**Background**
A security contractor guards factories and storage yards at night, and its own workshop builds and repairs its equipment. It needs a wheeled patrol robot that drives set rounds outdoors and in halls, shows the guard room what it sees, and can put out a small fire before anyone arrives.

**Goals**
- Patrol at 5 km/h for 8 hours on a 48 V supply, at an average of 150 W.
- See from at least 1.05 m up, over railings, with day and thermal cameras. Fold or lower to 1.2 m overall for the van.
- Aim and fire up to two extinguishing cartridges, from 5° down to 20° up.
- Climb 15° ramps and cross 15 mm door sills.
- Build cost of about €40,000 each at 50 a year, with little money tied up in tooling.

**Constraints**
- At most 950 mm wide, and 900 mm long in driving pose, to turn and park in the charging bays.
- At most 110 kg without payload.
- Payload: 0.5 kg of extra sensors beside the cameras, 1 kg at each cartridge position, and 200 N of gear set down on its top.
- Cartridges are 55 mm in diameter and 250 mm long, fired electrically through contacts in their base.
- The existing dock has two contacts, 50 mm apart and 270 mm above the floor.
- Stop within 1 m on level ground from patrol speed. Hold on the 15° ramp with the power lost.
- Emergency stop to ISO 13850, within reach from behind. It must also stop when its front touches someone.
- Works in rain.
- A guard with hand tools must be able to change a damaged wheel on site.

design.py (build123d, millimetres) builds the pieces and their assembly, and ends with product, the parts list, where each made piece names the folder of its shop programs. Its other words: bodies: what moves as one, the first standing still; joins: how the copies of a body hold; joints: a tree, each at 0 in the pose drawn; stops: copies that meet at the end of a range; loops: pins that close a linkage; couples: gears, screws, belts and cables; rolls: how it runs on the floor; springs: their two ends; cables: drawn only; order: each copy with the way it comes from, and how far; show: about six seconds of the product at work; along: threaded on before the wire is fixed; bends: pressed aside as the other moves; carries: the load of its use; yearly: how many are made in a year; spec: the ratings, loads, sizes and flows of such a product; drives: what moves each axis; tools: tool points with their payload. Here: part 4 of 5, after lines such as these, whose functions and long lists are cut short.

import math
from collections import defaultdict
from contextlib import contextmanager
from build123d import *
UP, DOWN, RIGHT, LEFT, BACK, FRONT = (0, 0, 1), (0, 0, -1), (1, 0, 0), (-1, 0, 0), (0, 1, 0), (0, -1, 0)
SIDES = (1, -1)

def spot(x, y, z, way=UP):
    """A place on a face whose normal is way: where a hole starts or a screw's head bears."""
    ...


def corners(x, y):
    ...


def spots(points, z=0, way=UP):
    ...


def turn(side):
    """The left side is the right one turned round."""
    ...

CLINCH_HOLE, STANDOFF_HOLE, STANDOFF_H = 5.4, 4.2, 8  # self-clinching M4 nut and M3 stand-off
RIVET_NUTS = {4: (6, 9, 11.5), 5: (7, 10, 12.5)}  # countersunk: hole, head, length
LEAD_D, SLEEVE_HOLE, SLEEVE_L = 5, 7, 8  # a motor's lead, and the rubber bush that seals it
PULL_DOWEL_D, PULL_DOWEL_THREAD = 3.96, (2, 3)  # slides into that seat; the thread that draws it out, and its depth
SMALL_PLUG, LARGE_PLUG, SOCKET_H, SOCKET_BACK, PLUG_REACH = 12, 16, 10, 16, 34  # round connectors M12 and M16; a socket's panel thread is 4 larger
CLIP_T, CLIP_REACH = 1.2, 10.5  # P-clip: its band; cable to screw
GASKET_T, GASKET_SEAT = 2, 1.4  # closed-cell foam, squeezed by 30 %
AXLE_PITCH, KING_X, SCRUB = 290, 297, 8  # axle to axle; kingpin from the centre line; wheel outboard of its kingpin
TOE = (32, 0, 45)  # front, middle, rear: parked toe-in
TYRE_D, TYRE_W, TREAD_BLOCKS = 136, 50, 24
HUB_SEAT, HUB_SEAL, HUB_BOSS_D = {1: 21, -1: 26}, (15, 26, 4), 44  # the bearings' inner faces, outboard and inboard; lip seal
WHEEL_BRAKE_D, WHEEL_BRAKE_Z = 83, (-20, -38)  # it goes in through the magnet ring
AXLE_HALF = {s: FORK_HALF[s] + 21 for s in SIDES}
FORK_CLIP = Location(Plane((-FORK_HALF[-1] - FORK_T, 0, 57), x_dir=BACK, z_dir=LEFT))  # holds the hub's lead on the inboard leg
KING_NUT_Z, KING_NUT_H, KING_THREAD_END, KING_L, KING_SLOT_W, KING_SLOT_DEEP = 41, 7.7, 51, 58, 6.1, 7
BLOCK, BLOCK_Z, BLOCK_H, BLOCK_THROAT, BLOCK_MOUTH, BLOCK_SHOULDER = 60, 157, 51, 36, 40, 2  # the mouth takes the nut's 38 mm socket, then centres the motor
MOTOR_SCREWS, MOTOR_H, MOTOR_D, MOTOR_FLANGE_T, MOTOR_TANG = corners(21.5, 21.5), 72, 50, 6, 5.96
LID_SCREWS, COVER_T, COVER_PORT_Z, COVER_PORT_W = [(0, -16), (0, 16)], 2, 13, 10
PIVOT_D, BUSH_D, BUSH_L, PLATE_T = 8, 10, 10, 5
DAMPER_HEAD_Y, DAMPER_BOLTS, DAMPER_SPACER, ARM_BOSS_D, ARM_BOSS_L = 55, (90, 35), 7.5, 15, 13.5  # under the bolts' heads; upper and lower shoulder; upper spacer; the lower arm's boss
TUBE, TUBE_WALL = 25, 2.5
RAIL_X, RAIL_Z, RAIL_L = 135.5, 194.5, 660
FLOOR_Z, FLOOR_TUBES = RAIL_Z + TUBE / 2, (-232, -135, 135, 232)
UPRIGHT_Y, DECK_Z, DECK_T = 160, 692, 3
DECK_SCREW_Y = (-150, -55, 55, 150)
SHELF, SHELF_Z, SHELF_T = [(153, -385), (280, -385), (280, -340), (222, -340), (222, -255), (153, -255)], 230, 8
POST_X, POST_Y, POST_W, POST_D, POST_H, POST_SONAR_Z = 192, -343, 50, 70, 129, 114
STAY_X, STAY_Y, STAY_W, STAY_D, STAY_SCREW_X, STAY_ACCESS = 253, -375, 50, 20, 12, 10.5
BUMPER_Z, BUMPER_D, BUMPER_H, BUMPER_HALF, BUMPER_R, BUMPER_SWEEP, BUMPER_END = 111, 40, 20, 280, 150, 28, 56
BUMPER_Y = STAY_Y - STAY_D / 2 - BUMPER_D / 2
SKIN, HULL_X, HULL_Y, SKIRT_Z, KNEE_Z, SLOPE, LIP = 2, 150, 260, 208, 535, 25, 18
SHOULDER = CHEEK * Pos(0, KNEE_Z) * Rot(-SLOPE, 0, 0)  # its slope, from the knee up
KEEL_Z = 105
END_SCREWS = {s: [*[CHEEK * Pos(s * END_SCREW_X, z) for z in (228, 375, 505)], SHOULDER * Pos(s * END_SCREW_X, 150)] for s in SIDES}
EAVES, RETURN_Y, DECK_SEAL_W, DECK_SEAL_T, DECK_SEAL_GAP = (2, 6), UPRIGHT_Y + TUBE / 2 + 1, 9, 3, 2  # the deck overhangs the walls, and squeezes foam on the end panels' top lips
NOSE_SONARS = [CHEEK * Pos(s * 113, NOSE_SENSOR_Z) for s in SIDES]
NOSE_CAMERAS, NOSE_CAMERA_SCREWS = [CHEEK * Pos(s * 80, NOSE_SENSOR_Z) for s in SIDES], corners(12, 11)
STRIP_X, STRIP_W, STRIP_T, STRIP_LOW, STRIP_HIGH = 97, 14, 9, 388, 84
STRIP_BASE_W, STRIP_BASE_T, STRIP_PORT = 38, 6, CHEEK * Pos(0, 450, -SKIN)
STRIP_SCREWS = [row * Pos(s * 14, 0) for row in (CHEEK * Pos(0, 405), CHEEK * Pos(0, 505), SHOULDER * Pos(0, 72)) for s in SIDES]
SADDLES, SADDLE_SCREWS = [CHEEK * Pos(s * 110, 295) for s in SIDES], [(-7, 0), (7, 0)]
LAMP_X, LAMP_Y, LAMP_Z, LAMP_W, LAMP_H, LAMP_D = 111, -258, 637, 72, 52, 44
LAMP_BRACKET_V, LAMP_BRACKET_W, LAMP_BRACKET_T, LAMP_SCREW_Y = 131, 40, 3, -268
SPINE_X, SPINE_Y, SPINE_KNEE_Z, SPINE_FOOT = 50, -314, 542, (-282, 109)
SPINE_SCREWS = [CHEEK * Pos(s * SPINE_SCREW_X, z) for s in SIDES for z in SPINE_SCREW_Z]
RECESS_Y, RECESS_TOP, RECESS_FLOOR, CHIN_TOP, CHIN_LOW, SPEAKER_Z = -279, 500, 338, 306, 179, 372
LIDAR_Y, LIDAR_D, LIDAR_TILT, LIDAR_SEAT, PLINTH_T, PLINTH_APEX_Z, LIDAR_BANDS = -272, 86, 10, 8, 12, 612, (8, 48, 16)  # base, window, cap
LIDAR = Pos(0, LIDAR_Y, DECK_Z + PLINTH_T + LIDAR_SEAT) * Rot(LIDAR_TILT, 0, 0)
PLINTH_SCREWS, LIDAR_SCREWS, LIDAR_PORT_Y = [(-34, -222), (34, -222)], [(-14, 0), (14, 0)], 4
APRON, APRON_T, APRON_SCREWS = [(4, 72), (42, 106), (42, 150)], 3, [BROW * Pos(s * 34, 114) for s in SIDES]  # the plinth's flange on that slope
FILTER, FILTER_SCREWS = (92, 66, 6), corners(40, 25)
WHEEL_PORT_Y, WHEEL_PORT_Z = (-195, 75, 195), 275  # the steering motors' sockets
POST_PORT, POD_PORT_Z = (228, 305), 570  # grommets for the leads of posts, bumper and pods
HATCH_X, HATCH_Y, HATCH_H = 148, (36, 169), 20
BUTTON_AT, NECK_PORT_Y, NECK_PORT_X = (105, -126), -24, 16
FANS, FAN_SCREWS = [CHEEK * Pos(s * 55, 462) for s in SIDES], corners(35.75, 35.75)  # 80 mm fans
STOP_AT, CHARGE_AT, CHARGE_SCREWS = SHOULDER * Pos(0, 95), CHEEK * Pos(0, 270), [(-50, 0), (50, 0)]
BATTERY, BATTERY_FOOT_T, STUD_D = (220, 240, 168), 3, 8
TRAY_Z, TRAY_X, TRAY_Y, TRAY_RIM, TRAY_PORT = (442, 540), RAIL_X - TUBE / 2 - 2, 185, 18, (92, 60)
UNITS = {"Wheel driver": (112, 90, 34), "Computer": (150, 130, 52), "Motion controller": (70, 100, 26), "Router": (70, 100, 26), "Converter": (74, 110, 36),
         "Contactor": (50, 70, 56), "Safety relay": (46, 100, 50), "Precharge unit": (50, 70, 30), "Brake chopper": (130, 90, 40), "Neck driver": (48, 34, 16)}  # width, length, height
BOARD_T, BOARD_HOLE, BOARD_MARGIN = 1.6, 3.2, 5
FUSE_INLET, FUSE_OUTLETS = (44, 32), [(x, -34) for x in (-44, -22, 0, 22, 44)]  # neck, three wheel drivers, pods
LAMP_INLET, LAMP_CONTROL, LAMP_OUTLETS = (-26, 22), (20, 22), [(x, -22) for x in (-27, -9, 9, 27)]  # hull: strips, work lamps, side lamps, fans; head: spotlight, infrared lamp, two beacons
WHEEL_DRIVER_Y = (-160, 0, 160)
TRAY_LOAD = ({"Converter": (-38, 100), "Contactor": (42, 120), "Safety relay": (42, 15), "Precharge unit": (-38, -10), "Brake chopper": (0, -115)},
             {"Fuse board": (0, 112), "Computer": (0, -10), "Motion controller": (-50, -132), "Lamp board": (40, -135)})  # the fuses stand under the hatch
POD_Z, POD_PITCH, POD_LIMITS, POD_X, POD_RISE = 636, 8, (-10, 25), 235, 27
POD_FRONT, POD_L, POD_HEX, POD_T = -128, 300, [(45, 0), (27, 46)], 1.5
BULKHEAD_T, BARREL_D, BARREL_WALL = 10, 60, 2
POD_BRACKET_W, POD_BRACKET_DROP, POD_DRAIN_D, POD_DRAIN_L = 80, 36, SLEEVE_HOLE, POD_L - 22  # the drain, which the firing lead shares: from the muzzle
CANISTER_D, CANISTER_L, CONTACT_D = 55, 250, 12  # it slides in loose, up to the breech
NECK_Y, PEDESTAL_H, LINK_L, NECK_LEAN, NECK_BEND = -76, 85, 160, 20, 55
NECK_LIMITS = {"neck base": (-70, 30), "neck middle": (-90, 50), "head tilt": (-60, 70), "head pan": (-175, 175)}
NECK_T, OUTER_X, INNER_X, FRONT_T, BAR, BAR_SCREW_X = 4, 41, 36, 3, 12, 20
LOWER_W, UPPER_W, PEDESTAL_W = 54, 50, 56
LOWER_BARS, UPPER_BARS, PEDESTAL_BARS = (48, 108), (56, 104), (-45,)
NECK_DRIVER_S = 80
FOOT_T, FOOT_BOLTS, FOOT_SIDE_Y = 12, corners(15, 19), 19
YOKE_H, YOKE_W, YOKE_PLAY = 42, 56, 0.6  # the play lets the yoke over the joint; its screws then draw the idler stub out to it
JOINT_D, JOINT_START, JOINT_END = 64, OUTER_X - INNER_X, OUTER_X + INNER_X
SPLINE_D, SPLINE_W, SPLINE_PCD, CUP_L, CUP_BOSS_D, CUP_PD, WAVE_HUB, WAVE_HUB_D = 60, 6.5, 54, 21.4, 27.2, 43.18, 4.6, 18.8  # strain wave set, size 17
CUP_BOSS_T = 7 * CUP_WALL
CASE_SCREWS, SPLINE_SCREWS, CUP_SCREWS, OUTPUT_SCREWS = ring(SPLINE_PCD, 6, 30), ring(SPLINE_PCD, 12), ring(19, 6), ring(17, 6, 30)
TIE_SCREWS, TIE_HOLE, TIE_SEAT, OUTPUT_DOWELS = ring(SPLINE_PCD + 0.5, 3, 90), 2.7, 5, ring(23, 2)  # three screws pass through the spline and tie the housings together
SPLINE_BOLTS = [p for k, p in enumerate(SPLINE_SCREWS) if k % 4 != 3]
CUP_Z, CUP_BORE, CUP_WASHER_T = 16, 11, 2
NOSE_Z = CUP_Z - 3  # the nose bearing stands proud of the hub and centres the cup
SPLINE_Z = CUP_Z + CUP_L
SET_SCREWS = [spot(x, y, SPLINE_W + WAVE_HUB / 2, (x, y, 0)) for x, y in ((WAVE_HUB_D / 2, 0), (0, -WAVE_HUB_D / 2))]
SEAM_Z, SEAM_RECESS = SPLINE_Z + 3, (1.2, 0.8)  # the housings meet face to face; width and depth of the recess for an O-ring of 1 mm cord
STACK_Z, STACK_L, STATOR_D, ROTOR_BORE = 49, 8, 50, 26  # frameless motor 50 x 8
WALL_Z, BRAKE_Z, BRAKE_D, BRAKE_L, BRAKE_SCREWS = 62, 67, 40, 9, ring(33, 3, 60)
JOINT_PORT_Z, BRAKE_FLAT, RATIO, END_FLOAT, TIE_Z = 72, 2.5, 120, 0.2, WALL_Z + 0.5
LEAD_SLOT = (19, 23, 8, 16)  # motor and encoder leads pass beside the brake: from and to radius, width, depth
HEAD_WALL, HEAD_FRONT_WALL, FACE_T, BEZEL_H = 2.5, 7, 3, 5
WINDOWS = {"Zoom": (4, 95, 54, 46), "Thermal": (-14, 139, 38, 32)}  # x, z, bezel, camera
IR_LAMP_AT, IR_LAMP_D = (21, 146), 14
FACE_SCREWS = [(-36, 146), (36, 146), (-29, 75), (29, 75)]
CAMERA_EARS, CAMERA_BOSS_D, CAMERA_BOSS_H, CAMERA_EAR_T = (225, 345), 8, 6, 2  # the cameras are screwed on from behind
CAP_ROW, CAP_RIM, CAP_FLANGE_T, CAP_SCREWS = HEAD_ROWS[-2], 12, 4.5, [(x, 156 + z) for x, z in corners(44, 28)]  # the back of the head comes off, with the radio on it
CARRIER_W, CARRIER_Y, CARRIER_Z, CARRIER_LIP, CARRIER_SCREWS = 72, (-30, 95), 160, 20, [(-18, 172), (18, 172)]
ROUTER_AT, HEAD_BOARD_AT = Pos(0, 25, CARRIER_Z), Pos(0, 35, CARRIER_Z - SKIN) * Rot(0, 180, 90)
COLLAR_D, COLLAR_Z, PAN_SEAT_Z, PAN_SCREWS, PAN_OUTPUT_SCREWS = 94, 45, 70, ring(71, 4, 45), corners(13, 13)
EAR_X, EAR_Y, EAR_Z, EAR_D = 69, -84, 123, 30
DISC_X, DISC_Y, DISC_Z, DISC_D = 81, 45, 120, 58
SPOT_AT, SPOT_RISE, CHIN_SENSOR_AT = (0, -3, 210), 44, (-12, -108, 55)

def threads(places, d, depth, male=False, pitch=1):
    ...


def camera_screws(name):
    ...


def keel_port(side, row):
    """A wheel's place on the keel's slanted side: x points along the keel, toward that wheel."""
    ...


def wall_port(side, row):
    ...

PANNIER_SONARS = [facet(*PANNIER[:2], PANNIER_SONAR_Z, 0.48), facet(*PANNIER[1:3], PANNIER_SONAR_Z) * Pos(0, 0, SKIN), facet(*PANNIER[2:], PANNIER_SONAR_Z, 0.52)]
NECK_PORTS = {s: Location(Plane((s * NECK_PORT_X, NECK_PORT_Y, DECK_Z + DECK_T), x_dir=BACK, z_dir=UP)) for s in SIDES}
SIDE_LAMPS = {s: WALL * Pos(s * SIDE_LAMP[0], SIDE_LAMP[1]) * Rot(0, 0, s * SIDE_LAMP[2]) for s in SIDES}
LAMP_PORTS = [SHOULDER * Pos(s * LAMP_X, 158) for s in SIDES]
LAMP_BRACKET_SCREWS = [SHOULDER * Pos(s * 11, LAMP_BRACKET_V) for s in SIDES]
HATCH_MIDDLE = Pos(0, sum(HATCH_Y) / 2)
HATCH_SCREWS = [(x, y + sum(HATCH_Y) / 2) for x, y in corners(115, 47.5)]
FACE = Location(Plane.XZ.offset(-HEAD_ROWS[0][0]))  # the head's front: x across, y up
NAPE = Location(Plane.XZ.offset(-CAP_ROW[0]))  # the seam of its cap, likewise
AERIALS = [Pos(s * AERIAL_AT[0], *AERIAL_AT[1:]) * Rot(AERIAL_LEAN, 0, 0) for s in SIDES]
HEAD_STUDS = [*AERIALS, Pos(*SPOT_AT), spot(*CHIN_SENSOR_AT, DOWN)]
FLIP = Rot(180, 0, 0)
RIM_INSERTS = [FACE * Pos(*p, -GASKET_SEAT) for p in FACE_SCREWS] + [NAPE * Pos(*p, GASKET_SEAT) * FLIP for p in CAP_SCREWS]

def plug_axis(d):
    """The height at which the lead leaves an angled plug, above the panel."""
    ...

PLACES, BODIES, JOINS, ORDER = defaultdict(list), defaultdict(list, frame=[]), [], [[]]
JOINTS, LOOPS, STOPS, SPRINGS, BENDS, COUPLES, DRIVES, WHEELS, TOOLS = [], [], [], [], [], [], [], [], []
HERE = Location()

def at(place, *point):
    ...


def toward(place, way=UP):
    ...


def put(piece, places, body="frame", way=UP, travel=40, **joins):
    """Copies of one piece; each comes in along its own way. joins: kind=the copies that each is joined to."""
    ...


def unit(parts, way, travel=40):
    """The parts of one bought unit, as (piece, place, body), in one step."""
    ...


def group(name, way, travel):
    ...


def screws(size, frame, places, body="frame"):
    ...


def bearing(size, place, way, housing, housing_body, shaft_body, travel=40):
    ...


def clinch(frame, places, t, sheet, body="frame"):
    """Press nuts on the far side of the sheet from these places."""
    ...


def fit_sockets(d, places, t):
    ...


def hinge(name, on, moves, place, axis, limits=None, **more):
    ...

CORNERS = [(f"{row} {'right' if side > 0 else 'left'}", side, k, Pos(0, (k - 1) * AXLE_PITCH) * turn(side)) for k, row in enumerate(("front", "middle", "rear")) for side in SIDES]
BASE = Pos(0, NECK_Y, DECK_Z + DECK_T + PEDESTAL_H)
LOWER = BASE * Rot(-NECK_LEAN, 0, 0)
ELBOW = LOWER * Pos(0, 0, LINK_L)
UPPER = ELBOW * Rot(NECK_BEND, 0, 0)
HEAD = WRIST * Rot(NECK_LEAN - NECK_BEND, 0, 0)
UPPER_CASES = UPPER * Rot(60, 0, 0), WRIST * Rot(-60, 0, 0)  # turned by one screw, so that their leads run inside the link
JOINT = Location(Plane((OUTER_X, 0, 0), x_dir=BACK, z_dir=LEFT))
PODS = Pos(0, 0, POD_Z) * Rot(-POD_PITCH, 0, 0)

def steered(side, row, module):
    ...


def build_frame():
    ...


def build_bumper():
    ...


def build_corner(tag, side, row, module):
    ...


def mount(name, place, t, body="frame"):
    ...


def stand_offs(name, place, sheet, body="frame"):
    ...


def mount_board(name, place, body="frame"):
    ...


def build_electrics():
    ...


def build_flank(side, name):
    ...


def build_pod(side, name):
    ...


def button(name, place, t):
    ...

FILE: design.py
def build_covers():
    seal = Pos(0, -RETURN_Y - 1 - DECK_SEAL_W / 2, DECK_Z - DECK_SEAL_GAP)
    with group("nose", FRONT, 160):
        with group("spine", FRONT, 20):
            brow = put("Brow", HERE)
            chin = put("Chin", HERE, way=DOWN)
            for s, name in zip(SIDES, ("Right", "Left")):
                put(f"{name} spine side", Location(Plane.YZ.offset(s * (SPINE_X - SKIN))), way=(0, 0, s), weld=[brow, chin])
            clinch(HERE, spots(PLINTH_SCREWS, DECK_Z) + APRON_SCREWS, SKIN, brow)
        face = put("Face panel", HERE, way=BACK)
        clinch(HERE, SPINE_SCREWS, SKIN, face)
        screws("Button screw M4x8", HERE, [p * Pos(0, 0, SKIN) for p in SPINE_SCREWS])
        put("Speaker", Location(Plane.XZ.offset(-RECESS_Y - SKIN)) * Pos(0, SPEAKER_Z) * FLIP, travel=40, glue=chin)
        put("Sonar", NOSE_SONARS, travel=20, glue=face)
        put("Lead grommet", LAMP_PORTS, travel=8, snap=face)
        put("Deck seal", seal, travel=10, glue=face)
        for saddle in SADDLES:
            put("Cable saddle", saddle * Pos(0, 0, -SKIN), way=DOWN, travel=10)
            screws("Button screw M3x8", saddle, spots(SADDLE_SCREWS))
        for camera in NOSE_CAMERAS:
            put("Nose camera", camera * Pos(0, 0, -SKIN), way=DOWN, travel=20)
            screws("Button screw M3x8", camera, spots(NOSE_CAMERA_SCREWS))
        for s in SIDES:
            put("Light strip", Pos(s * STRIP_X, 0), way=BACK)
            screws("Button screw M3x8", Pos(s * STRIP_X, 0), STRIP_SCREWS)
            lamp = Pos(s * LAMP_X, 0)
            clinch(lamp, LAMP_BRACKET_SCREWS, SKIN, face)
            put("Lamp bracket", lamp, way=FRONT)
            screws("Button screw M4x8", lamp, [p * Pos(0, 0, LAMP_BRACKET_T) for p in LAMP_BRACKET_SCREWS])
            unit([(part, lamp * Pos(0, LAMP_Y, LAMP_Z), "frame") for part in ("Work lamp", "Work lamp lens")], UP, 70)
            screws("Button screw M5x12", lamp, [spot(0, LAMP_SCREW_Y, LAMP_Z - LAMP_BRACKET_T, DOWN)])
    screws("Button screw M4x8", HERE, END_SCREWS[1] + END_SCREWS[-1])
    with group("lidar", FRONT, 120):
        put("Lidar plinth", HERE)
        unit([(part, LIDAR, "frame") for part in ("Lidar base", "Lidar window", "Lidar cap")], UP)
        screws("Button screw M4x14", LIDAR, spots(LIDAR_SCREWS, -LIDAR_SEAT, DOWN))
    screws("Button screw M4x18", HERE, spots(PLINTH_SCREWS, DECK_Z + PLINTH_T))
    screws("Button screw M4x8", HERE, [p * Pos(0, 0, APRON_T) for p in APRON_SCREWS])

    rear = turn(-1)
    with group("rear panel", BACK, 120):
        panel = put("Rear panel", rear)
        put("Deck seal", rear * seal, travel=10, glue=panel)
        put("Sonar", [rear * p for p in NOSE_SONARS], travel=20, glue=panel)
        for fan in FANS:
            put("Fan", rear * fan * Pos(0, 0, -SKIN) * FLIP)
            screws("Button screw M4x10", rear * fan, spots(FAN_SCREWS))
        put("Charge contacts", rear * CHARGE_AT)
        screws("Button screw M4x10", rear * CHARGE_AT, spots(CHARGE_SCREWS, -SKIN, DOWN))
        put("Stop ring", rear * STOP_AT, travel=10, glue=panel)
        button("Stop button", rear * STOP_AT, SKIN)
    screws("Button screw M4x8", rear, END_SCREWS[1] + END_SCREWS[-1])

    top = Pos(0, 0, DECK_Z + DECK_T)
    with group("deck", UP, 60):
        deck = put("Deck", Pos(0, 0, DECK_Z))
        put("Coaming", top * HATCH_MIDDLE * turn(-1), weld=[deck, put("Coaming", top * HATCH_MIDDLE, weld=deck)])
        clinch(top, spots(HATCH_SCREWS), DECK_T, deck)
        fit_sockets(LARGE_PLUG, list(NECK_PORTS.values()), DECK_T)
        button("Power button", top * Pos(*BUTTON_AT), DECK_T)
    screws("Button screw M4x14", top, [spot(s * RAIL_X, y, 0) for s in SIDES for y in DECK_SCREW_Y])
    put("Hatch pillar", [top * p for p in spots(HATCH_SCREWS)], travel=12)
    with group("hatch", UP, 40):
        put("Hatch seal", top * HATCH_MIDDLE * Pos(0, 0, HATCH_H - SKIN), way=DOWN, glue=put("Hatch", top))
    screws("Button screw M4x8", top, spots(HATCH_SCREWS, HATCH_H))


def build_joint(name, case_frame, case, output_frame, output, ratio, dowelled=True):
    """One strain wave joint: its housings turn with case, its hub with output. It is packed with grease; the driver limits its peak torque."""
    j, out, rotor = case_frame * JOINT, output_frame * JOINT, f"{name} rotor"
    gear = Pos(0, 0, SPLINE_Z)
    with group(f"{name} joint", LEFT, 20):
        housing = put("Gear housing", j, case)
        race = bearing("roller", j * Pos(0, 0, JOINT_START), DOWN, housing, case, output)
        if dowelled:
            with group(f"{name} hub", toward(out, DOWN), 25):  # the bare hub lies on the anvil for its dowels
                hub = put("Output hub", out, output, press=race)
                put("Short dowel", [out * p for p in spots(OUTPUT_DOWELS, -NECK_T, DOWN)], output, travel=10, press=hub)
        else:
            hub = put("Output hub", out, output, DOWN, 25, press=race)
        put("Hub ring", out, output)
        nose = bearing("685", j * Pos(0, 0, NOSE_Z), UP, hub, output, rotor)
        cup, _ = unit([("Flexspline", out * gear, output), ("Circular spline", j * gear, case)], UP)
        put("Cup washer", out * Pos(0, 0, CUP_Z + CUP_BOSS_T), output)
        screws("Cap screw M3x12", out, spots(CUP_SCREWS, CUP_Z + CUP_BOSS_T + CUP_WASHER_T), output)
        screws("Cap screw M3x12", j, spots(SPLINE_BOLTS, SPLINE_Z + SPLINE_W), case)
        put("Housing ring", j * Pos(0, 0, SEAM_Z + SEAM_RECESS[1] / 2), case, travel=10)
        with group(rotor, LEFT, 45):
            shaft = put("Rotor shaft", j, rotor)
            magnets = put("Joint rotor", j, rotor, DOWN, 55, glue=shaft)
            wave = put("Wave generator", j * gear, rotor, DOWN, 45, glue=shaft)
            put("Set screw", [j * gear * p * Pos(0, 0, -0.41) for p in SET_SCREWS], rotor, travel=8)
            put("Encoder ring", j, rotor, travel=25, glue=shaft)
        with group(f"{name} stator", LEFT, 45):
            shell = put("Motor housing", j, case)
            bearing("688", j * Pos(0, 0, WALL_Z), DOWN, shell, case, rotor)
            put("Encoder board", j, case, DOWN, glue=shell)
            stator = put("Joint stator", j, case, DOWN, glue=shell)
        screws("Cap screw M2.5x30", j, spots(TIE_SCREWS, TIE_Z), case)
        unit([("Brake", j, case), ("Brake disc", j, rotor)], UP, 20)  # the disc floats on the shaft's flat
        screws("Cap screw M2.5x10", j, spots(BRAKE_SCREWS, BRAKE_Z + BRAKE_L - 3), case)
    screws("Countersunk screw M3x10", j, spots(CASE_SCREWS, JOINT_START - NECK_T, DOWN), case)
    put("Lead sleeve", j * spot(JOINT_D / 2 + 3, 0, JOINT_PORT_Z, RIGHT), case, travel=10, press=shell)
    JOINS.extend([[nose, shaft, "press"], [cup, hub, "glue"]])
    hinge(rotor, case, rotor, case_frame, RIGHT)
    COUPLES.append({"follows": rotor, "drive": name, "ratio": ratio, "between": [wave, cup], "unit": True})
    DRIVES.append({"joint": name, "by": [stator, magnets], "rated": 21, "peak": 50, "speed": 45 if name == "head tilt" else 30, "brake": True})
    return hub


def close_joint(case_frame, case, output_frame, output, plate, play=0):
    j = case_frame * JOINT
    screws("Countersunk screw M3x10", j, spots(CASE_SCREWS[::2], JOINT_END + NECK_T), case)
    race = bearing("6706", j * Pos(0, 0, JOINT_END), UP, plate, case, output, 10)
    put("Idler stub", output_frame * JOINT * Pos(0, 0, JOINT_END + play), output, travel=10, glue=race)  # slid in with retaining compound


def bolt_output(frame, body, play=0):
    screws("Button screw M4x12", frame * JOINT, spots(OUTPUT_SCREWS, -NECK_T, DOWN), body)
    screws("Button screw M4x8", frame * JOINT, spots(OUTPUT_SCREWS[::2], 2 * OUTER_X + play + NECK_T), body)


def side_plate(piece, frame, side, half, body):
    return put(piece, frame * turn(side) * Location(Plane.YZ.offset(half)), body, travel=15)


def bolt_bars(frame, side, half, width, bars, body):
    screws("Button screw M4x12", frame, [spot(side * (half + NECK_T), (BAR - width) / 2, z, (side, 0, 0)) for z in bars], body)


def fit_bars(piece, frame, half, width, bars, body):
    put(piece, [frame * Pos(0, (BAR - width) / 2, z) for z in bars], body, FRONT, 20)
    bolt_bars(frame, 1, half, width, bars, body)


def fit_front(piece, frame, width, bars, body, driver=True):
    plate = frame * Location(Plane.XZ.offset(width / 2))
    with group(piece.lower(), toward(plate), 30):
        put(piece, plate, body)
        if driver:
            mount("Neck driver", plate * Pos(0, NECK_DRIVER_S) * Rot(0, 180, 0), FRONT_T, body)
    screws("Button screw M3x10", plate, [spot(s * BAR_SCREW_X, z, FRONT_T) for s in SIDES for z in bars], body)


def build_head():
    face = HEAD * FACE
    shell = put("Head shell", HEAD, "head")
    put("Insert M3", [HEAD * p for p in spots(PAN_SCREWS, PAN_SEAT_Z, DOWN) + RIM_INSERTS], "head", travel=8, press=shell)
    put("Insert M6", [HEAD * p for p in HEAD_STUDS], "head", travel=10, press=shell)
    drive = unit([("Pan servo", HEAD, "head"), ("Pan servo output", HEAD, "yoke")], DOWN)
    screws("Button screw M3x8", HEAD, spots(PAN_SCREWS, PAN_SEAT_Z - 4, DOWN), "head")
    put("Yoke", HEAD, "yoke", DOWN)
    screws("Button screw M3x10", HEAD, spots(PAN_OUTPUT_SCREWS, YOKE_H - NECK_T, DOWN), "yoke")
    put("Face gasket", face * Pos(0, 0, -GASKET_SEAT), "head", travel=10)
    with group("face", FRONT, 80):
        plate = put("Head face", face, "head")
        for name, (x, z, _, _) in WINDOWS.items():
            put("Insert M3", [face * Pos(x, z) * p for p in spots(camera_screws(name), -CAMERA_BOSS_H, DOWN)], "head", travel=8, press=plate)
            put(f"{name} camera", face * Pos(x, z), "head", DOWN, 20)
            screws("Button screw M3x6", face * Pos(x, z), spots(camera_screws(name), -CAMERA_BOSS_H - CAMERA_EAR_T, DOWN), "head")
            put(f"{name} window", face * Pos(x, z, FACE_T + BEZEL_H), "head", travel=10, glue=plate)
        put("Infrared lamp", face * Pos(*IR_LAMP_AT, FACE_T), "head", travel=20, glue=plate)
    screws("Button screw M3x8", face, spots(FACE_SCREWS, FACE_T), "head")
    put("Microphone", [HEAD * spot(s * EAR_X, EAR_Y, EAR_Z, FRONT) for s in SIDES], "head", travel=15, glue=shell)
    put("Beacon", [HEAD * spot(s * DISC_X, DISC_Y, DISC_Z, (s, 0, 0)) for s in SIDES], "head", travel=10, glue=shell)
    put("Aerial", [HEAD * p for p in AERIALS], "head", travel=12)
    put("Gas sensor", HEAD * HEAD_STUDS[3], "head", travel=16)
    lamp = HEAD * Pos(*SPOT_AT)
    unit([("Spotlight", lamp, "head"), ("Spotlight lens", lamp * spot(0, -25, SPOT_RISE, FRONT), "head")], UP, 12)
    put("Cap gasket", HEAD * NAPE * Pos(0, 0, GASKET_SEAT - GASKET_T), "head", DOWN, 10)
    with group("head cap", BACK, 130):  # it draws out like a drawer, and a hand reaches every plug in the head
        cap = put("Head cap", HEAD, "head")
        put("Insert M3", [HEAD * spot(x, CARRIER_Y[1], z, FRONT) for x, z in CARRIER_SCREWS], "head", travel=25, press=cap)
        carrier = put("Head carrier", HEAD, "head", FRONT, 25)
        screws("Button screw M3x6", HEAD, [spot(x, CARRIER_Y[1] - SKIN, z, FRONT) for x, z in CARRIER_SCREWS], "head")
        stand_offs("Lamp board", HEAD * HEAD_BOARD_AT, carrier, "head")
        mount("Router", HEAD * ROUTER_AT, SKIN, "head")
        mount_board("Lamp board", HEAD * HEAD_BOARD_AT, "head")
    screws("Button screw M3x10", HEAD * NAPE, spots(CAP_SCREWS, -CAP_FLANGE_T, DOWN), "head")
    DRIVES.append({"joint": "head pan", "by": drive, "rated": 3, "peak": 8, "speed": 60})
    TOOLS.append({"on": plate, "at": at(face, *WINDOWS["Zoom"][:2], FACE_T), "payload_kg": 0.5})


def build_neck():
    foot = BASE * Pos(0, 0, -PEDESTAL_H)
    put("Neck foot", foot)
    screws("Button screw M5x30", foot, spots(FOOT_BOLTS, FOOT_T))
    with group("pedestal", UP, 40):
        side_plate("Pedestal plate", BASE, 1, INNER_X, "frame")
        build_joint("neck base", BASE, "frame", LOWER, "lower link", -RATIO)
        fit_bars("Short bar", BASE, INNER_X, PEDESTAL_W, PEDESTAL_BARS, "frame")
        close_joint(BASE, "frame", LOWER, "lower link", side_plate("Pedestal plate", BASE, -1, INNER_X, "frame"))
        bolt_bars(BASE, -1, INNER_X, PEDESTAL_W, PEDESTAL_BARS, "frame")
    screws("Button screw M4x12", foot, [spot(a * (INNER_X + NECK_T), b * FOOT_SIDE_Y, FOOT_T / 2, (a, 0, 0)) for a, b in corners(1, 1)])
    fit_front("Pedestal front", BASE, PEDESTAL_W, PEDESTAL_BARS, "frame", driver=False)
    side_plate("Lower plate", LOWER, 1, OUTER_X, "lower link")
    fit_bars("Long bar", LOWER, OUTER_X, LOWER_W, LOWER_BARS, "lower link")
    with group("upper link", LEFT, 20):
        side_plate("Upper plate", UPPER, 1, INNER_X, "upper link")
        build_joint("neck middle", UPPER_CASES[0], "upper link", ELBOW, "lower link", RATIO)
        tilt = build_joint("head tilt", UPPER_CASES[1], "upper link", HEAD, "yoke", -RATIO, dowelled=False)
        fit_bars("Short bar", UPPER, INNER_X, UPPER_W, UPPER_BARS, "upper link")
        plate = side_plate("Upper plate", UPPER, -1, INNER_X, "upper link")
        close_joint(UPPER_CASES[0], "upper link", ELBOW, "lower link", plate)
        close_joint(UPPER_CASES[1], "upper link", HEAD, "yoke", plate, YOKE_PLAY)
        bolt_bars(UPPER, -1, INNER_X, UPPER_W, UPPER_BARS, "upper link")
        fit_front("Upper front", UPPER, UPPER_W, UPPER_BARS, "upper link")
    side_plate("Lower plate", LOWER, -1, OUTER_X, "lower link")
    bolt_output(LOWER, "lower link")
    bolt_output(ELBOW, "lower link")
    bolt_bars(LOWER, -1, OUTER_X, LOWER_W, LOWER_BARS, "lower link")
    fit_front("Lower front", LOWER, LOWER_W, LOWER_BARS, "lower link")
    with group("head", UP, 70):
        build_head()
    # The yoke cannot pass standing dowels, and a press would load the joint's bearing: its two slide in afterwards, with retaining compound.
    put("Pull dowel", [HEAD * JOINT * p for p in spots(OUTPUT_DOWELS, -NECK_T, DOWN)], "yoke", travel=10, glue=tilt)
    bolt_output(HEAD, "yoke", YOKE_PLAY)
    plugs = put(f"Plug M{LARGE_PLUG}", list(NECK_PORTS.values()))
    ORDER[-1][-1] = {"put": plugs, "path": [(0, 0, 25), (0, 300, 0)]}  # in from behind, over the hatch
    chain = ["frame", "lower link", "upper link", "yoke", "head"]
    for (name, limits), on, moves, place in zip(NECK_LIMITS.items(), chain, chain[1:], (BASE, ELBOW, HEAD, HEAD * Pos(0, 0, YOKE_H))):
        hinge(name, on, moves, place, UP if moves == "head" else RIGHT, limits)


build_frame()
build_electrics()
for side, name in zip(SIDES, ("right", "left")):
    build_flank(side, name)
    build_pod(side, name)
build_covers()
build_bumper()
for corner in CORNERS:
    build_corner(*corner)
build_neck()


# Supply and signals
# 48 V, 40 A from the battery, whose plug is the hand isolator. The precharge unit fills the drives' capacitors through 47 ohm, then lets the contactor switch the plus pole to the fuse board.
#   The brake chopper on that bus burns what a full, cold or cut-off battery can't take. Five branches: three wheel drivers (20 A each), the neck (10 A), the pod servos (5 A).
#   A wheel driver runs two hub motors (11 A peak) with their Hall sensors and 24 V brakes, and passes CAN and 48 V, fused at 4 A, on to two steering gear motors.
#   Two neck drivers run three motors (5 A peak) with their 24 V brakes and encoders, and pass CAN and 48 V on to the pan servo.
# 12 V, 20 A from the converter, on the battery's 10 A outlet: computer (with lidar, nose cameras and speaker), motion controller (with sonars and firing outputs), safety relay,
#   the hull's lamp board (strips, work lamps, side lamps, fans), and the head.
# The head has a cable of its own, 12 V and Ethernet, past the neck drivers and through the pan servo's slip ring. Behind that the router feeds both cameras, reads the gas sensor, and works
#   the head's lamp board; the microphones go to the zoom camera, and a coaxial lead to each aerial. The satellite aerial is in the router's lid, under the nylon crown.
# The motion controller is the CAN master, with a line each to the wheel drivers, the pod servos and the neck.
# The stop button's two contacts and the bumper's contact edge go to the safety relay. Its instant contacts reach the stop input of each wheel driver, and the motion controller, which halts
#   the other axes and locks the firing outputs. On the level the wheels brake at 3 N m each, downhill at up to 8: from 6 km/h a level stop at full load takes about 0.7 m, with all wheels down. The motors alone would need 0.84 s for it, so the springs end it.
#   After 0.7 s the delayed contacts drop precharge unit and contactor. Springs then close all nine brakes, as at any loss of power; the four wheels that bear the load on 20 degrees stop and hold the robot there.
# The power button wakes the battery's manager, which keeps the charge contacts dead until it meets the dock.
# Apart from the battery's two main leads, each cable is a sheath with all its cores; a motor's lead has phases of 0.75 mm2. Wheel modules and neck unplug outside the hull;
#   the plugs inside hull and head, and cable ties, are left out
# The neck's two plugs share no pole, so a swap joins nothing: the drives have 48 V on power poles 1 and 2 and CAN on signal poles 1 to 3; the head has 12 V on 3 and 4 and Ethernet on 5 to 8.

CABLES = []


def cable(d, *route, bend=0):
    """A cable along a line of points, its corners rounded up to bend where there is room. A body's name in the route holds for the points after it."""
    body, points = "frame", []
    for item in route:
        if isinstance(item, str):
            body = item
        else:
            points.append((body, Vector(item)))
    ways = [(b - a).normalized() for (_, a), (_, b) in zip(points, points[1:])]
    through = [(*points[0], ways[0])]
    for (_, last), (body, corner), (_, following), a, b in zip(points, points[1:], points[2:], ways, ways[1:]):
        share = math.tan(math.radians(a.get_angle(b)) / 2)
        reach = max(3.3 * d * share, min(bend * share, 0.42 * (corner - last).length, 0.42 * (following - corner).length))
        through += [(body, corner - a * reach, a), (body, corner + b * reach, b)]
    through.append((*points[-1], ways[-1]))
    CABLES.append({"d": d, "finish": "black rubber", "through": [[body, [round(v, 2) for v in point], [round(v, 4) for v in way]] for body, point, way in through]})


def socket(name, side, along=0):
    """A socket on the left or right of a unit on the trays, or with side 0 on its top."""
    level = name in TRAY_LOAD[1]
    (x, y), (w, _, h) = TRAY_LOAD[level][name], UNITS[name]
    return Vector(x + side * w / 2, y + along, TRAY_Z[level] + (h / 2 if side else h))


def terminal(name, point):
    level = name in TRAY_LOAD[1]
    return Vector(*TRAY_LOAD[level][name], TRAY_Z[level] + STANDOFF_H - SKIN + BOARD_T) + Vector(point)


def drop(end, z):
    """The last two points of a cable that comes down onto its terminal from the height z."""
    return (end.X, end.Y, z), end


def wire_corner(tag, side, row, module):
    king, y, (w, _, h) = steered(side, row, module), (row - 1) * AXLE_PITCH, UNITS["Wheel driver"]
    hub, fork = king * Pos(SCRUB, 0, TYRE_D / 2) * Location(Plane.YZ), f"{tag} fork"
    bow, clip, inside = SCRUB - AXLE_HALF[-1] - 3.3 * LEAD_D, SCRUB + FORK_CLIP.position.X - CLIP_T - LEAD_D / 2, at(hub, 0, 0, -HUB_SEAT[-1])
    for end in ((0, 25.5, -18.7), (0, 17.5, -17.6), (0, 20, WHEEL_BRAKE_Z[0])):  # single cores to windings, Hall board and brake; their glass braid and the potting in the window are left out
        cable(1.5, fork, inside, at(hub, 0, 0, -18.7), at(hub, 0, 12, -18.9), at(hub, *end))

    # Out of the axle, up the fork through its clip, and in a slack bow between the arms, which gives the steering its play, to the keel.
    keel, wall = keel_port(side, row), wall_port(side, row)
    plug = Vector(at(keel, PLUG_REACH, 0, plug_axis(LARGE_PLUG)))
    away = math.copysign(24, y - plug.Y)
    cable(LEAD_D, fork, inside, *[at(king, x, 0, z) for x, z in ((bow, TYRE_D / 2), (bow, 94), (clip, 110.6), (clip, 147))], f"{tag} knuckle", (side * 222, y if TOE[row] else y + away, 148),
          "frame", (side * 192, y - away, 176), (side * 166, y + away, 150), (plug.X, y + away, plug.Z), plug)
    cable(LEAD_D, at(keel, 0, 0, -SOCKET_BACK), at(keel, 0, 0, -SOCKET_BACK - 20), *drop(Vector(side * 30, WHEEL_DRIVER_Y[row] + (keel.position.Y - WHEEL_DRIVER_Y[row]) / 2, KEEL_Z + SKIN + h), 176))

    plug, z = Vector(at(wall, PLUG_REACH, 0, plug_axis(SMALL_PLUG))), BLOCK_Z + BLOCK_H + COVER_PORT_Z
    cable(4, f"{tag} knuckle", (side * (KING_X - BLOCK / 2 - COVER_T), y, z), (side * 246, y, z), (side * 236, y, 300), "frame", (plug.X, y, plug.Z), plug, bend=25)
    port, end = wall.position.Y, Vector(side * w / 2, WHEEL_DRIVER_Y[row] - (row - 1) * 5, KEEL_Z + SKIN + h / 2 + 3)
    cable(4, at(wall, 0, 0, -SOCKET_BACK), (side * 116.5, port, WHEEL_PORT_Z), (side * 116.5, port, 204), (side * 76, end.Y, 165), (side * 72, end.Y, end.Z), end)


def riser(x, y, start, end, low, high):
    """From a terminal on the power tray, through one of the four ports above it, to a terminal on the computer tray."""
    port = Vector(x * TRAY_PORT[0], y * TRAY_PORT[1])
    return *drop(start, low)[::-1], port + (0, 0, low), port + (0, 0, high), *drop(end, high)

def wire_supply():
    post, top = Vector(0, BATTERY[1] / 2 + 8, FLOOR_Z + TUBE + BATTERY[2] - 40), KEEL_Z + SKIN + UNITS["Wheel driver"][2]
    for d, s, end in ((7, 1, socket("Contactor", 1, 20)), (5, -1, socket("Converter", -1, 25))):
        cable(d, post + (s * 25, 0, 0), (s * 25, 210, post.Z), (s * 100, 210, post.Z), (s * 100, 210, end.Z), (s * 100, end.Y, end.Z), end)
    cable(6, (0, HULL_Y, CHARGE_AT.position.Z), (0, 185, CHARGE_AT.position.Z), (0, 185, post.Z), post)
    main, inlet = socket("Contactor", 1, -10), terminal("Fuse board", FUSE_INLET)
    cable(7, main, (TRAY_PORT[0], main.Y, main.Z), (*TRAY_PORT, main.Z), (*TRAY_PORT, 605), *drop(inlet + (3.6, 0, 0), 605))
    cable(7, post + (-12, 0, -6), (-12, 198, post.Z - 6), (inlet.X - 3.6, 198, post.Z - 6), (inlet.X - 3.6, 198, 595), *drop(inlet - (3.6, 0, 0), 595))
    cable(6, *riser(1, -1, socket("Brake chopper", 0), inlet, 510, 615))
    cable(5, *drop(socket("Precharge unit", 0, 20), 522)[::-1], *drop(socket("Contactor", 0, 10), 522))  # across the contactor, and to its coil
    for y, outlet in zip(WHEEL_DRIVER_Y, FUSE_OUTLETS[1:4]):
        start = terminal("Fuse board", outlet)
        cable(6, *drop(start, 615)[::-1], (start.X, -198, 615), *([(start.X, -198, 175), *drop(Vector(start.X, y - 20, top), 175)] if y >= 0 else [(start.X, -198, top)]))
        cable(3, *drop(socket("Safety relay", 0, -40), 515)[::-1], (52, -202, 515), (52, -202, 168), *drop(Vector(48, y + 25, top), 168))  # the stop line
    for a, b in zip(WHEEL_DRIVER_Y, WHEEL_DRIVER_Y[1:]):  # CAN
        cable(4, (40, a + 45, 125), (40, b - 45, 125))
    cable(4, *drop(socket("Motion controller", 0, -35), 590)[::-1], (-60, -202, 590), (-60, -202, 175), *drop(Vector(-40, -175, top), 175))
    for s in SIDES:  # the pod servos' supply and CAN
        for d, start, dz in ((4, terminal("Fuse board", FUSE_OUTLETS[4]), -1.5), (3, socket("Motion controller", 0, 25), 2)):
            cable(d, *drop(start, POD_Z + dz)[::-1], (s * 110, 0, POD_Z + dz), (s * HULL_X, 0, POD_Z + dz))
    for end in (socket("Computer", 0, 45), socket("Motion controller", 0, 40), terminal("Lamp board", LAMP_INLET)):
        cable(4, *riser(-1, 1, socket("Converter", 0, -10), end, 505, 612))
    cable(3, *drop(socket("Converter", 0, -45), 520)[::-1], *drop(socket("Safety relay", 0, -10), 520))
    for end in (socket("Contactor", 0, -20), socket("Precharge unit", 0)):  # the delayed contacts
        cable(3, *drop(socket("Safety relay", 0, 35), 515)[::-1], *drop(end, 515))
    cable(3, *riser(1, -1, socket("Safety relay", 0, -30), socket("Motion controller", 0, -15), 512, 600))
    stop = turn(-1) * STOP_AT
    cable(3, at(stop, 0, 0, -SKIN - 42), at(stop, 0, 0, -SKIN - 56), (85, 165, 590), (*TRAY_PORT, 590), (*TRAY_PORT, 512), *drop(socket("Safety relay", 0, 10), 512))
    cable(3, (*BUTTON_AT, DECK_Z - 28), (*BUTTON_AT, 620), (112, 198, 620), (112, 198, 380), (12, 170, post.Z + 6), post + (12, 0, 6))
    for fan in FANS:
        x = fan.position.X
        cable(3, (x, HULL_Y - SKIN - 25, fan.position.Z), (x, 205, fan.position.Z), (x, 205, 590), (1.3 * x, 170, 622), *drop(terminal("Lamp board", LAMP_OUTLETS[3]), 622))
    cable(4, *drop(socket("Motion controller", 0, 15), 610)[::-1], *drop(socket("Computer", 0, -30), 610))
    cable(3, *drop(socket("Motion controller", 0, -25), 585)[::-1], *drop(terminal("Lamp board", LAMP_CONTROL), 585))


def wire_hull():
    computer, controller = socket("Computer", 0, -45), socket("Motion controller", 0)
    strips, work, marker = (terminal("Lamp board", p) for p in LAMP_OUTLETS[:3])
    for s, name in zip(SIDES, ("right", "left")):
        cable(3, at(Pos(s * STRIP_X, 0) * STRIP_PORT, 0, 0, -STRIP_BASE_T), (s * STRIP_X, -215, STRIP_PORT.position.Z), (s * STRIP_X, -205, 575), *drop(strips, 575))
        hole = LAMP_PORTS[s < 0]
        cable(3, (s * LAMP_X, LAMP_Y + LAMP_D / 2, LAMP_Z + 44), (s * LAMP_X, -222, LAMP_Z + 44), at(hole, 0, 0, 14), at(hole, 0, 0, -22), (s * LAMP_X, -168, 600), *drop(work, 585))
        lamp = turn(s) * SIDE_LAMPS[s]
        cable(3, at(lamp), at(lamp, 0, 0, -14), at(lamp, 0, 26, -34), *drop(marker, 590))
        front, rear, saddle = NOSE_SONARS[s < 0], turn(-1) * NOSE_SONARS[s > 0], SADDLES[s < 0]
        loop = [at(front, 0, 0, -32), at(front, 0, -19, -32), at(saddle, 0, 17, -SKIN - 6), at(saddle, 0, -23, -SKIN - 6), at(saddle, 0, -23, -55)]
        for end, sonar, way in ((1, front, loop), (-1, rear, [at(rear, 0, 0, -55)])):
            cable(3, at(sonar, 0, 0, -16), *way, (s * 113, -end * 205, 560), (s * 100, -end * 165, 625), *drop(controller, 625))
        camera = NOSE_CAMERAS[s < 0]
        cable(3, at(camera, 0, 0, -SKIN - 16), at(camera, 0, 0, -55), (s * 80, -200, 630), *drop(computer, 630))
        x, z, (y, port) = s * POST_X, SHELF_Z + SHELF_T + POST_SONAR_Z, (-POST_PORT[0], POST_PORT[1])
        cable(3, (x, POST_Y - POST_D / 2 + 16, z), (x, -280, z), (s * 180, y, port + 2), (s * 105, y, port + 2), (s * 105, -200, 340), (s * 105, -200, 600), *drop(controller, 600))
        x, z = s * STAY_X, SHELF_Z + SHELF_T  # the contact edge's loop goes out by one stay and back by the other
        cable(3, (x, BUMPER_Y - BUMPER_D / 2, BUMPER_Z), (x, STAY_Y, BUMPER_Z), (x, STAY_Y, z + 10), (s * 224, -345, z + 5), (s * 224, -280, z + 5), (s * 200, y, port - 2), (s * 98, y, port - 2),
              (s * 98, -200, 340), (s * 98, -200, 510), *drop(socket("Safety relay", 0, 22), 510))
        for sonar in PANNIER_SONARS:
            place = turn(s) * sonar
            x, y = s * TRAY_PORT[0], math.copysign(TRAY_PORT[1], place.position.Y - 1)
            cable(3, at(place, 0, 0, -16), at(place, 0, 0, -42), (s * 165, y * 1.6, 410), (x, y, 410), (x, y, 605), *drop(controller, 605))
        muzzle = PODS * Pos(s * POD_X, 0, POD_RISE) * spot(0, POD_FRONT, 0, FRONT)
        cable(3, f"{name} pod", at(muzzle, 0, 0, -CANISTER_L - BULKHEAD_T - 4), at(muzzle, 0, 0, -POD_DRAIN_L), at(muzzle, 66, 0, -POD_DRAIN_L), "frame", (s * 195, 70, 545), (s * 185, 0, POD_PORT_Z),
              (s * 132, 0, POD_PORT_Z), (s * 125, -30, 600), *drop(controller, 600))
    cable(3, (0, RECESS_Y + SKIN + 14, SPEAKER_Z), (0, -210, SPEAKER_Z), (8, -205, 635), *drop(computer, 635))
    cable(5, at(LIDAR, 0, LIDAR_PORT_Y, 0), at(LIDAR, 0, LIDAR_PORT_Y, -60), at(SHOULDER, 0, 95, 0), (0, -150, 625), *drop(computer, 625))


def wire_neck():
    lower, upper = UNITS["Neck driver"][2] - LOWER_W / 2, UNITS["Neck driver"][2] - UPPER_W / 2  # the drivers' backs
    port_x, s = OUTER_X - JOINT_PORT_Z, NECK_DRIVER_S
    drives, head = (Vector(at(NECK_PORTS[side], 0, 0, -SOCKET_BACK)) for side in (-1, 1))
    for d, start, end in ((5, terminal("Fuse board", FUSE_OUTLETS[0]), drives), (3, socket("Motion controller", 0, 32), drives), (4, socket("Computer", 0, 50), head)):
        cable(d, *drop(start, 645)[::-1], *drop(end, 645))
    cable(4, *riser(-1, 1, socket("Converter", 0, 10), head, 505, 650))

    def from_deck(side, *bow):
        plug = Vector(at(NECK_PORTS[side], PLUG_REACH, 0, plug_axis(LARGE_PLUG)))
        return plug, *[plug + (0, y, z) for y, z in bow], "lower link"

    def motor_lead(case):
        """From the slot beside the brake, which the stator's and the encoder's cores come up, out through the sleeve."""
        return at(case, port_x, LEAD_SLOT[1] + 1, 0), at(case, port_x, 56, 0)

    for case, body in ((BASE, "frame"), *((c, "upper link") for c in UPPER_CASES)):
        for start in ((21.5, 0, STACK_Z + STACK_L + 4), (15, 0, WALL_Z - 0.5)):
            cable(1.5, body, *[at(case * JOINT, *p) for p in (start, (22.5, 0, BRAKE_Z - 2), (23, 0, JOINT_PORT_Z))])
    cable(LEAD_D, *motor_lead(BASE), "lower link", at(LOWER, -24, 62, 50), at(LOWER, -18, 14, s), at(LOWER, -18, lower, s))
    for case, dz in zip(UPPER_CASES, (-6, 6)):
        cable(LEAD_D, "upper link", *motor_lead(case), at(UPPER, -18, 22, s + dz), at(UPPER, -18, upper, s + dz))
    # The drives' cable stands in a wide bow, so that it bends on four diameters or more over the base joint's whole range.
    cable(6, *from_deck(-1, (26, 0), (48, 26), (48, 70)), at(LOWER, -8, 78, s - 6), at(LOWER, -8, lower, s - 6), bend=40)
    cable(6, "lower link", at(LOWER, 0, lower, s + 8), at(LOWER, 0, 16, s + 8), at(LOWER, 0, 46, 128), at(LOWER, 0, 48, 184), "upper link", at(UPPER, 0, 47, 34), at(UPPER, 0, 18, s - 8), at(UPPER, 0, upper, s - 8))
    cable(4, "upper link", at(UPPER, -3, upper, s + 8), at(UPPER, -3, 18, s + 8), at(UPPER, -3, 66, 120), "yoke", at(HEAD, -3, 72, 27), at(HEAD, -3, 15, 28), at(HEAD, -3, 15, YOKE_H))
    # The head's cable has a bow too, which the neck takes up as it stretches forward.
    cable(5, *from_deck(1, (26, 0), (54, 28), (54, 84)), at(LOWER, 12, 40, 80), at(LOWER, 12, 46, 128), at(LOWER, 12, 48, 184), "upper link", at(UPPER, 12, 47, 34), at(UPPER, 10, 36, s), at(UPPER, 6, 66, 120),
          "yoke", at(HEAD, 3, 72, 25), at(HEAD, 3, 15, 25), at(HEAD, 3, 15, YOKE_H))


def wire_head():
    (w, _, h), aisle = UNITS["Router"], 47  # the leads pass between carrier and shell
    slip_ring, zoom = [(0, 10, PAN_SEAT_Z), (0, 10, 105)], [(4, -64, 95), (4, -30, 95)]

    def router(side, y):
        return [(side * w / 2, y, CARRIER_Z + h / 2), (side * aisle, y, CARRIER_Z + h / 2), (side * aisle, y, 126)]

    def board(point):
        return drop(Vector(at(HEAD_BOARD_AT, *point, STANDOFF_H - SKIN + BOARD_T)), 126)[::-1]

    spotlight, infrared, *beacons = (board(p) for p in LAMP_OUTLETS)
    leads = [[*slip_ring, *router(1, 10)[::-1]], [*slip_ring, *board(LAMP_INLET)[::-1]], [*router(1, 35), *board(LAMP_CONTROL)[::-1]],
             [*router(-1, 0), *zoom[::-1]], [*router(-1, -6), (-14, -55, 139), (-14, -81, 139)], [*router(-1, 6), (-32, -40, 100), (-30, -70, 72), (-12, -86, 66), (-12, -105.7, 66)],
             [*spotlight, (-45, 55, 126), (-45, 55, 180), (-31, 55, 194), (0, 55, 194), (0, 55, 235), (0, 42, 254), (0, 22, 254)], [*infrared, (21, -60, 146), (21, -117, 146)]]
    for a, beacon in zip(SIDES, beacons):  # beacon, microphone, aerial
        leads += [[*beacon, (a * 50, DISC_Y, DISC_Z), (a * (DISC_X - 3), DISC_Y, DISC_Z)], [*zoom, (a * 20, DISC_Y, 112), (a * EAR_X, DISC_Y, EAR_Z), (a * EAR_X, EAR_Y + 10, EAR_Z)],
                  [*router(a, 56), at(AERIALS[a < 0], 0, 0, -32), at(AERIALS[a < 0], 0, 0, -7)]]
    for lead in leads:
        cable(3, "head", *[at(HEAD, *p) for p in lead])


for corner in CORNERS:
    wire_corner(*corner)
wire_supply()
wire_hull()
wire_neck()
wire_head()


# Materials, finishes and what is bought

STEEL, SHEET, ALU = "mild steel S235", "aluminium 5052-H32", "aluminium 6061-T6"
OLIVE, BLACK, ANODISED, DARK = "#454d36 paint", "#1c1c20 paint", "#202024 anodised aluminium", "#18181a plastic"
SCREW_KINDS = {"Cap": "ISO4762", "Button": "ISO7380", "Countersunk": "ISO10642"}
HIGH_TENSILE = ("Cap", "Countersunk", "Button screw M4x12")  # cap screws 12.9, the others 10.9
ZINC_FLAKE = "zinc flake steel"  # ISO 10683, on all high-tensile screws
HUB_MOTOR = "brushless hub motor stator and magnet ring 84 x 32, 48 V, 150 W, 5.5 N m, Hall sensors"
STEERING_MOTOR = "brushless planetary gear motor 50 mm, 80 to 1, 48 V 50 W, 10 N m, with CAN driver and absolute encoder"
WHEEL_BRAKE = "spring-applied brake 10 N m holding, 8 N m running, 24 V, 3 W held open, 83 x 18, two discs for a 41 hexagon"
DAMPER = "coil-over damper with rubber bump stop, 101 mm between 8 mm eyes, stroke 28, spring 14.4 N/mm, free length 76"
REDUCER = "strain wave reducer, cup component set 17, 120 to 1, 24 N m"
JOINT_MOTOR = "frameless torque motor 50 x 8, bore 26, 48 V, 0.25 N m"
JOINT_BRAKE = "spring-applied brake 0.3 N m, 24 V, bore 6, 40 x 9"
ENCODER = "magnetic encoder ring and reader board 30, absolute multi-turn, 5 V"
ROLLER_BEARING = "crossed roller bearing 25 x 41 x 8, sealed, 3.83 kN"
POD_SERVO = "flat geared servo actuator 60 x 36, 48 V 30 W, 6 N m, CAN, absolute encoder"
PAN_SERVO = "hollow geared servo actuator 60 x 28, 48 V 20 W, 3 N m, CAN, with slip ring for Ethernet and 5 A"
SCANNER = "16-line lidar 86 x 72, 12 V 10 W, Ethernet"
WORK_LAMP, SIDE_MARKER, SPOTLIGHT = "LED work lamp 12 V 12 W, six cells", "LED side lamp 12 V 2 W", "caged LED spotlight 12 V 10 W"
CANISTER = "electrically fired aerosol extinguishing cartridge 55 x 250 with nozzle, base contacts 12 V 1 A"
CONNECTORS = [(SMALL_PLUG, "5 poles, 60 V 4 A", 18), (LARGE_PLUG, "4 poles of 60 V 12 A and 8 for signals", 32)]


def made(material, finish, *names):
    return {name: {"folder": name.lower().replace(" ", "_"), "material": material, "finish": finish} for name in names}


def bought(name, material, finish, grams, *thread_lists):
    return {"bought": name, "material": material, "finish": finish, "grams": grams, **({"threads": sum(thread_lists, [])} if thread_lists else {})}


PIECES = {
    **made(STEEL, BLACK, "Rail", "Floor tube", "Runner", "Upright", "Ledge", "Top rail", "Neck tube", "Pod bracket", "Sensor post", "Post cap", "Guard bar", "Guard end", "Bumper stay", "Bumper", "Fork"),
    **made("structural steel S355", BLACK, "Hanger", "Shelf"),
    **made(ALU, ANODISED, "Arm", "Lower arm", "Knuckle plate", "Steering housing", "Hub shell", "Hub cover", "Barrel", "Breech", "Pod rail", "Pedestal plate", "Lower plate", "Upper plate", "Long bar", "Short bar", "Neck foot", "Gear housing", "Motor housing", "Idler stub"),
    **made("aluminium 6063-T6", ANODISED, "Steering cover"),
    **made(SHEET, ANODISED, "Steering lid", "Lamp bracket", "Cradle", "Pedestal front", "Lower front", "Upper front", "Yoke", "Head carrier"),
    **made(SHEET, OLIVE, "Side wall", "Face panel", "Rear panel", "Keel", "Deck", "Coaming", "Hatch", "Right spine side", "Left spine side", "Brow", "Chin", "Pannier wall", "Pannier door", "Pannier plate", "Pod lid", "Pod tray", "Sight"),
    **made(ALU, OLIVE, "Bulkhead"),
    **made("steel C45", "zinc steel", "Kingpin", "Axle", "Output hub", "Rotor shaft"),
    **made("stainless steel 304", "stainless steel", "Cup washer", "Keeper"),
    **made("galvanised steel DX51D", "zinc steel", "Power tray", "Computer tray"),
    **made("PA12", OLIVE, "Lidar plinth", "Pod shoulder"),
    **made("PA12", BLACK, "Head shell", "Head cap", "Head face"),
    **made("foam", "black rubber", "Face gasket", "Cap gasket"),
    **made("FR4", "green", "Fuse board", "Lamp board"),
    "Pivot screw": bought("shoulder screw 8 x 70, M6, ISO 7379, 12.9, zinc flake", "steel", ZINC_FLAKE, 35, threads([spot(0, 0, -BLOCK - 2 * PLATE_T)], 6, 11, True)),
    "Upper damper bolt": bought("shoulder screw 8 x 90, M6, ISO 7379, 12.9, zinc flake", "steel", ZINC_FLAKE, 43, threads([spot(0, 0, -DAMPER_BOLTS[0])], 6, 11, True)),
    "Lower damper bolt": bought("shoulder screw 8 x 35, M6, ISO 7379, 12.9, zinc flake", "steel", ZINC_FLAKE, 21, threads([spot(0, 0, -DAMPER_BOLTS[1])], 6, 11, True)),
    "Pivot washer": {"bought": "ISO7089 M6", "finish": "zinc steel"},
    "Dowel": bought("hardened dowel pin ISO 8734, 4 m6 x 12", "steel", "ground steel", 1.2),
    "Short dowel": bought("hardened dowel pin ISO 8734, 4 m6 x 8", "steel", "ground steel", 0.8),
    "Pull dowel": bought("hardened dowel pin, ground undersize, 3.96 x 8, tapped M2 for a puller", "steel", "ground steel", 0.7, threads([spot(0, 0, 0)], *PULL_DOWEL_THREAD, pitch=0.4)),
    "Kingpin circlip": {**bought("bore circlip DIN 472 42 x 1.75, groove 44.5 x 1.85", "spring steel", "blackened steel", 5.4), "flexible": True},
    "Battery stud": bought("shoulder screw 8 x 3.2, M5, head 14", "stainless steel 304", "stainless steel", 7, threads([spot(0, 0, 0)], 5, 13, True)),
    "Thumb screw": bought("knurled thumb screw M4 x 10, with collar, head 16 x 9.5", "stainless steel 304", "stainless steel", 8, threads([spot(0, 0, 0)], 4, 10, True)),
    "Rivet nut M4": bought("countersunk rivet nut M4, 90 deg, grip 1.5 to 3.5", "steel", "zinc steel", 1.4, threads([spot(0, 0, -6)], 4, RIVET_NUTS[4][2] - 6)),
    "Rivet nut M5": bought("countersunk rivet nut M5, 90 deg, grip 1.5 to 3.5", "steel", "zinc steel", 2, threads([spot(0, 0, -6)], 5, RIVET_NUTS[5][2] - 6)),
    "Pivot nut": {"bought": "ISO7040 M6", "finish": "zinc steel"},
    "Axle nut": {"bought": "ISO10511 M12x1", "finish": "zinc steel"},
    "Kingpin nut": bought("slotted bearing nut M20 x 1, 32 x 7.7, prevailing torque by a friction ring", "steel", "steel", 24, threads([spot(0, 0, KING_NUT_H)], 20, KING_NUT_H)),
    "Set screw": {"bought": "ISO4026 M3x5"},
    "Clinch nut": {"bought": "CLINCH M4"},
    "Board stand-off": {"bought": "STANDOFF M3x8"},
    "Insert M3": {"bought": "INSERT M3x5"},
    "Insert M4": {"bought": "INSERT M4x6"},
    "Insert M6": {"bought": "INSERT M6x8"},
    "Hatch pillar": bought("hexagon stand-off M4 x 18, male and female", "stainless steel 304", "stainless steel", 6, threads([spot(0, 0, 0)], 4, 8, True), threads([spot(0, 0, HATCH_H - SKIN)], 4, 9)),
    "Upper damper spacer": bought("spacer sleeve 8.2 x 12 x 7.5", "stainless steel 304", "stainless steel", 3.5),
    "Rail spacer": bought("spacer sleeve 4.3 x 10 x 10", ALU, ANODISED, 2),
    "Hub ring": bought("support washer 25 x 30 x 3", "steel", "steel", 5),
    "Pivot bush": bought("flanged plain bush 8 x 10 x 10", "acetal (POM)", DARK, 0.6),
    "Kingpin seal": bought("radial shaft seal 25 x 42 x 6", "rubber NBR", "black rubber", 7),
    "Hub seal": bought("radial shaft seal 15 x 26 x 4", "rubber NBR", "black rubber", 2),
    "Bearing 6202 outer ring": {"bought": "BEARING 6202"},
    "Bearing 6202 inner ring": {"bought": "BEARING 6202"},
    "Bearing 688 outer ring": {"bought": "BEARING 688"},
    "Bearing 688 inner ring": {"bought": "BEARING 688"},
    "Bearing 685 outer ring": {"bought": "BEARING 685"},
    "Bearing 685 inner ring": {"bought": "BEARING 685"},
    "Bearing 7004 outer ring": bought("angular contact ball bearing 7004 AC, 20 x 42 x 12, ground for pairing", "bearing steel", "steel", 43),
    "Bearing 7004 inner ring": bought("angular contact ball bearing 7004 AC, 20 x 42 x 12, ground for pairing", "bearing steel", "steel", 24),
    "Bearing 6706 outer ring": bought("sealed thin section ball bearing 6706, 30 x 37 x 4", "bearing steel", "steel", 5),
    "Bearing 6706 inner ring": bought("sealed thin section ball bearing 6706, 30 x 37 x 4", "bearing steel", "steel", 3),
    "Roller bearing outer ring": bought(ROLLER_BEARING, "bearing steel", "ground steel", 29),
    "Roller bearing inner ring": bought(ROLLER_BEARING, "bearing steel", "ground steel", 21),
    "Wall grommet": bought("rubber grommet 12 x 2 with two 3 mm bores", "rubber", "black rubber", 1),
    "Blind grommet": bought("blind rubber grommet 12 x 2", "rubber", "black rubber", 1),
    "Lamp port plug": bought("blind rubber grommet 8 x 2", "rubber", "black rubber", 0.5),
    "Lamp hole plug": bought("blind rubber grommet 3.4 x 2", "rubber", "black rubber", 0.1),
    "Lead grommet": bought("rubber grommet 8 x 3 x 2", "rubber", "black rubber", 0.5),
    "Tray grommet": bought("rubber grommet 25 x 19 x 2", "rubber", "black rubber", 3),
    "Lead sleeve": bought("rubber cable bush 7.4 x 5 x 8", "rubber", "black rubber", 0.3),
    "Lead clip": bought("nylon P-clip 5 mm, 10 wide, M4, black", "PA66", DARK, 0.7),
    "Cable saddle": bought("nylon cable saddle 22 x 10 with two M3 inserts", "PA66", DARK, 3, threads(spots(SADDLE_SCREWS), 3, 8)),
    "Cover ring": {"bought": "ORING 93x1.5", "finish": "black rubber"},
    "Housing ring": {"bought": "ORING 60x1", "finish": "black rubber"},
    "Hatch seal": bought("closed-cell foam gasket 10 x 5, self-adhesive", "foam", "black rubber", 4),
    "Deck seal": bought("closed-cell foam tape 9 x 3, self-adhesive", "foam", "black rubber", 1),
    **{f"Socket M{d}": bought(f"keyed panel socket M{d}, IP67, {poles}", "brass", "nickel", grams, threads([spot(0, 0, 0)], d + 4, 10, True, 1.5), threads([spot(0, 0, SOCKET_H)], d, 6)) for d, poles, grams in CONNECTORS},
    **{f"Plug M{d}": bought(f"keyed angled plug M{d} with coupling screw, IP67, {poles}", "PA66", DARK, grams, threads([spot(0, 0, SOCKET_H)], d, 5, True)) for d, poles, grams in CONNECTORS},
    **{f"Socket nut M{d + 4}": bought(f"hex lock nut M{d + 4}x1.5, {d + 8} across flats, 3 high", "brass", "nickel", 5, threads([spot(0, 0, 3)], d + 4, 3, pitch=1.5)) for d, _, _ in CONNECTORS},
    "Rail plug": bought("ribbed tube plug 25 x 25", "LDPE", DARK, 4),
    "Bumper plug": bought("ribbed tube plug 40 x 20", "LDPE", DARK, 5),
    "Barrel plug": bought("ribbed tube plug, round 60", "TPE", DARK, 15),
    "Tyre": bought("solid tyre 136 x 50 for a 108 rim, block tread", "rubber NR", "black rubber", 270),
    "Hub stator": bought(HUB_MOTOR, "laminated silicon steel", "steel", 825),
    "Hub windings": bought(HUB_MOTOR, "copper", "copper", 380),
    "Hall board": bought(HUB_MOTOR, "FR4", "green", 3),
    "Magnet ring": bought(HUB_MOTOR, "steel ring with neodymium magnets", "nickel", 410),
    "Wheel brake": bought(WHEEL_BRAKE, STEEL, "zinc steel", 490),
    "Wheel brake disc": bought(WHEEL_BRAKE, "steel", "grey steel", 30),
    "Steering motor": bought(STEERING_MOTOR, "steel and aluminium", "grey steel", 640, threads(spots(LID_SCREWS, MOTOR_H), 4, 8)),
    "Steering motor shaft": bought(STEERING_MOTOR, "steel", "steel", 20),
    "Damper body": bought(DAMPER, ALU, ANODISED, 40),
    "Damper rod": bought(DAMPER, "steel", "chrome", 35),
    "Damper spring": bought(DAMPER, "spring steel", "blackened steel", 45),
    "Damper buffer": bought(DAMPER, "rubber NR", "black rubber", 2),
    "Contact edge": bought("self-adhesive rubber safety edge 18 x 10, four-wire, 12 V", "rubber EPDM", "black rubber", 130),
    "Vent filter": bought("filter mat in a slotted frame 92 x 66", "ABS", DARK, 20, threads(spots(FILTER_SCREWS), 3, FILTER[2])),
    "Sonar": bought("ultrasonic range sensor 18 mm, bedded in sealant, 12 V 0.3 W", "ABS", "#e8e8ec plastic", 12),
    "Nose camera": bought("wide-angle board camera in a case, USB 5 V 1 W", ALU, DARK, 30, threads(spots(NOSE_CAMERA_SCREWS), 3, 8)),
    "Light strip": bought("red and blue LED warning strip 230 mm, 12 V 4 W", "PC", "#ff5ad2 plastic", 70, threads([p * Pos(0, 0, -SKIN) for p in STRIP_SCREWS], 3, STRIP_BASE_T)),
    "Work lamp": bought(WORK_LAMP, "aluminium A380", BLACK, 230, threads([spot(0, LAMP_SCREW_Y - LAMP_Y, 0, DOWN)], 5, 10)),
    "Work lamp lens": bought(WORK_LAMP, "PC", "#dcdce4 plastic", 10),
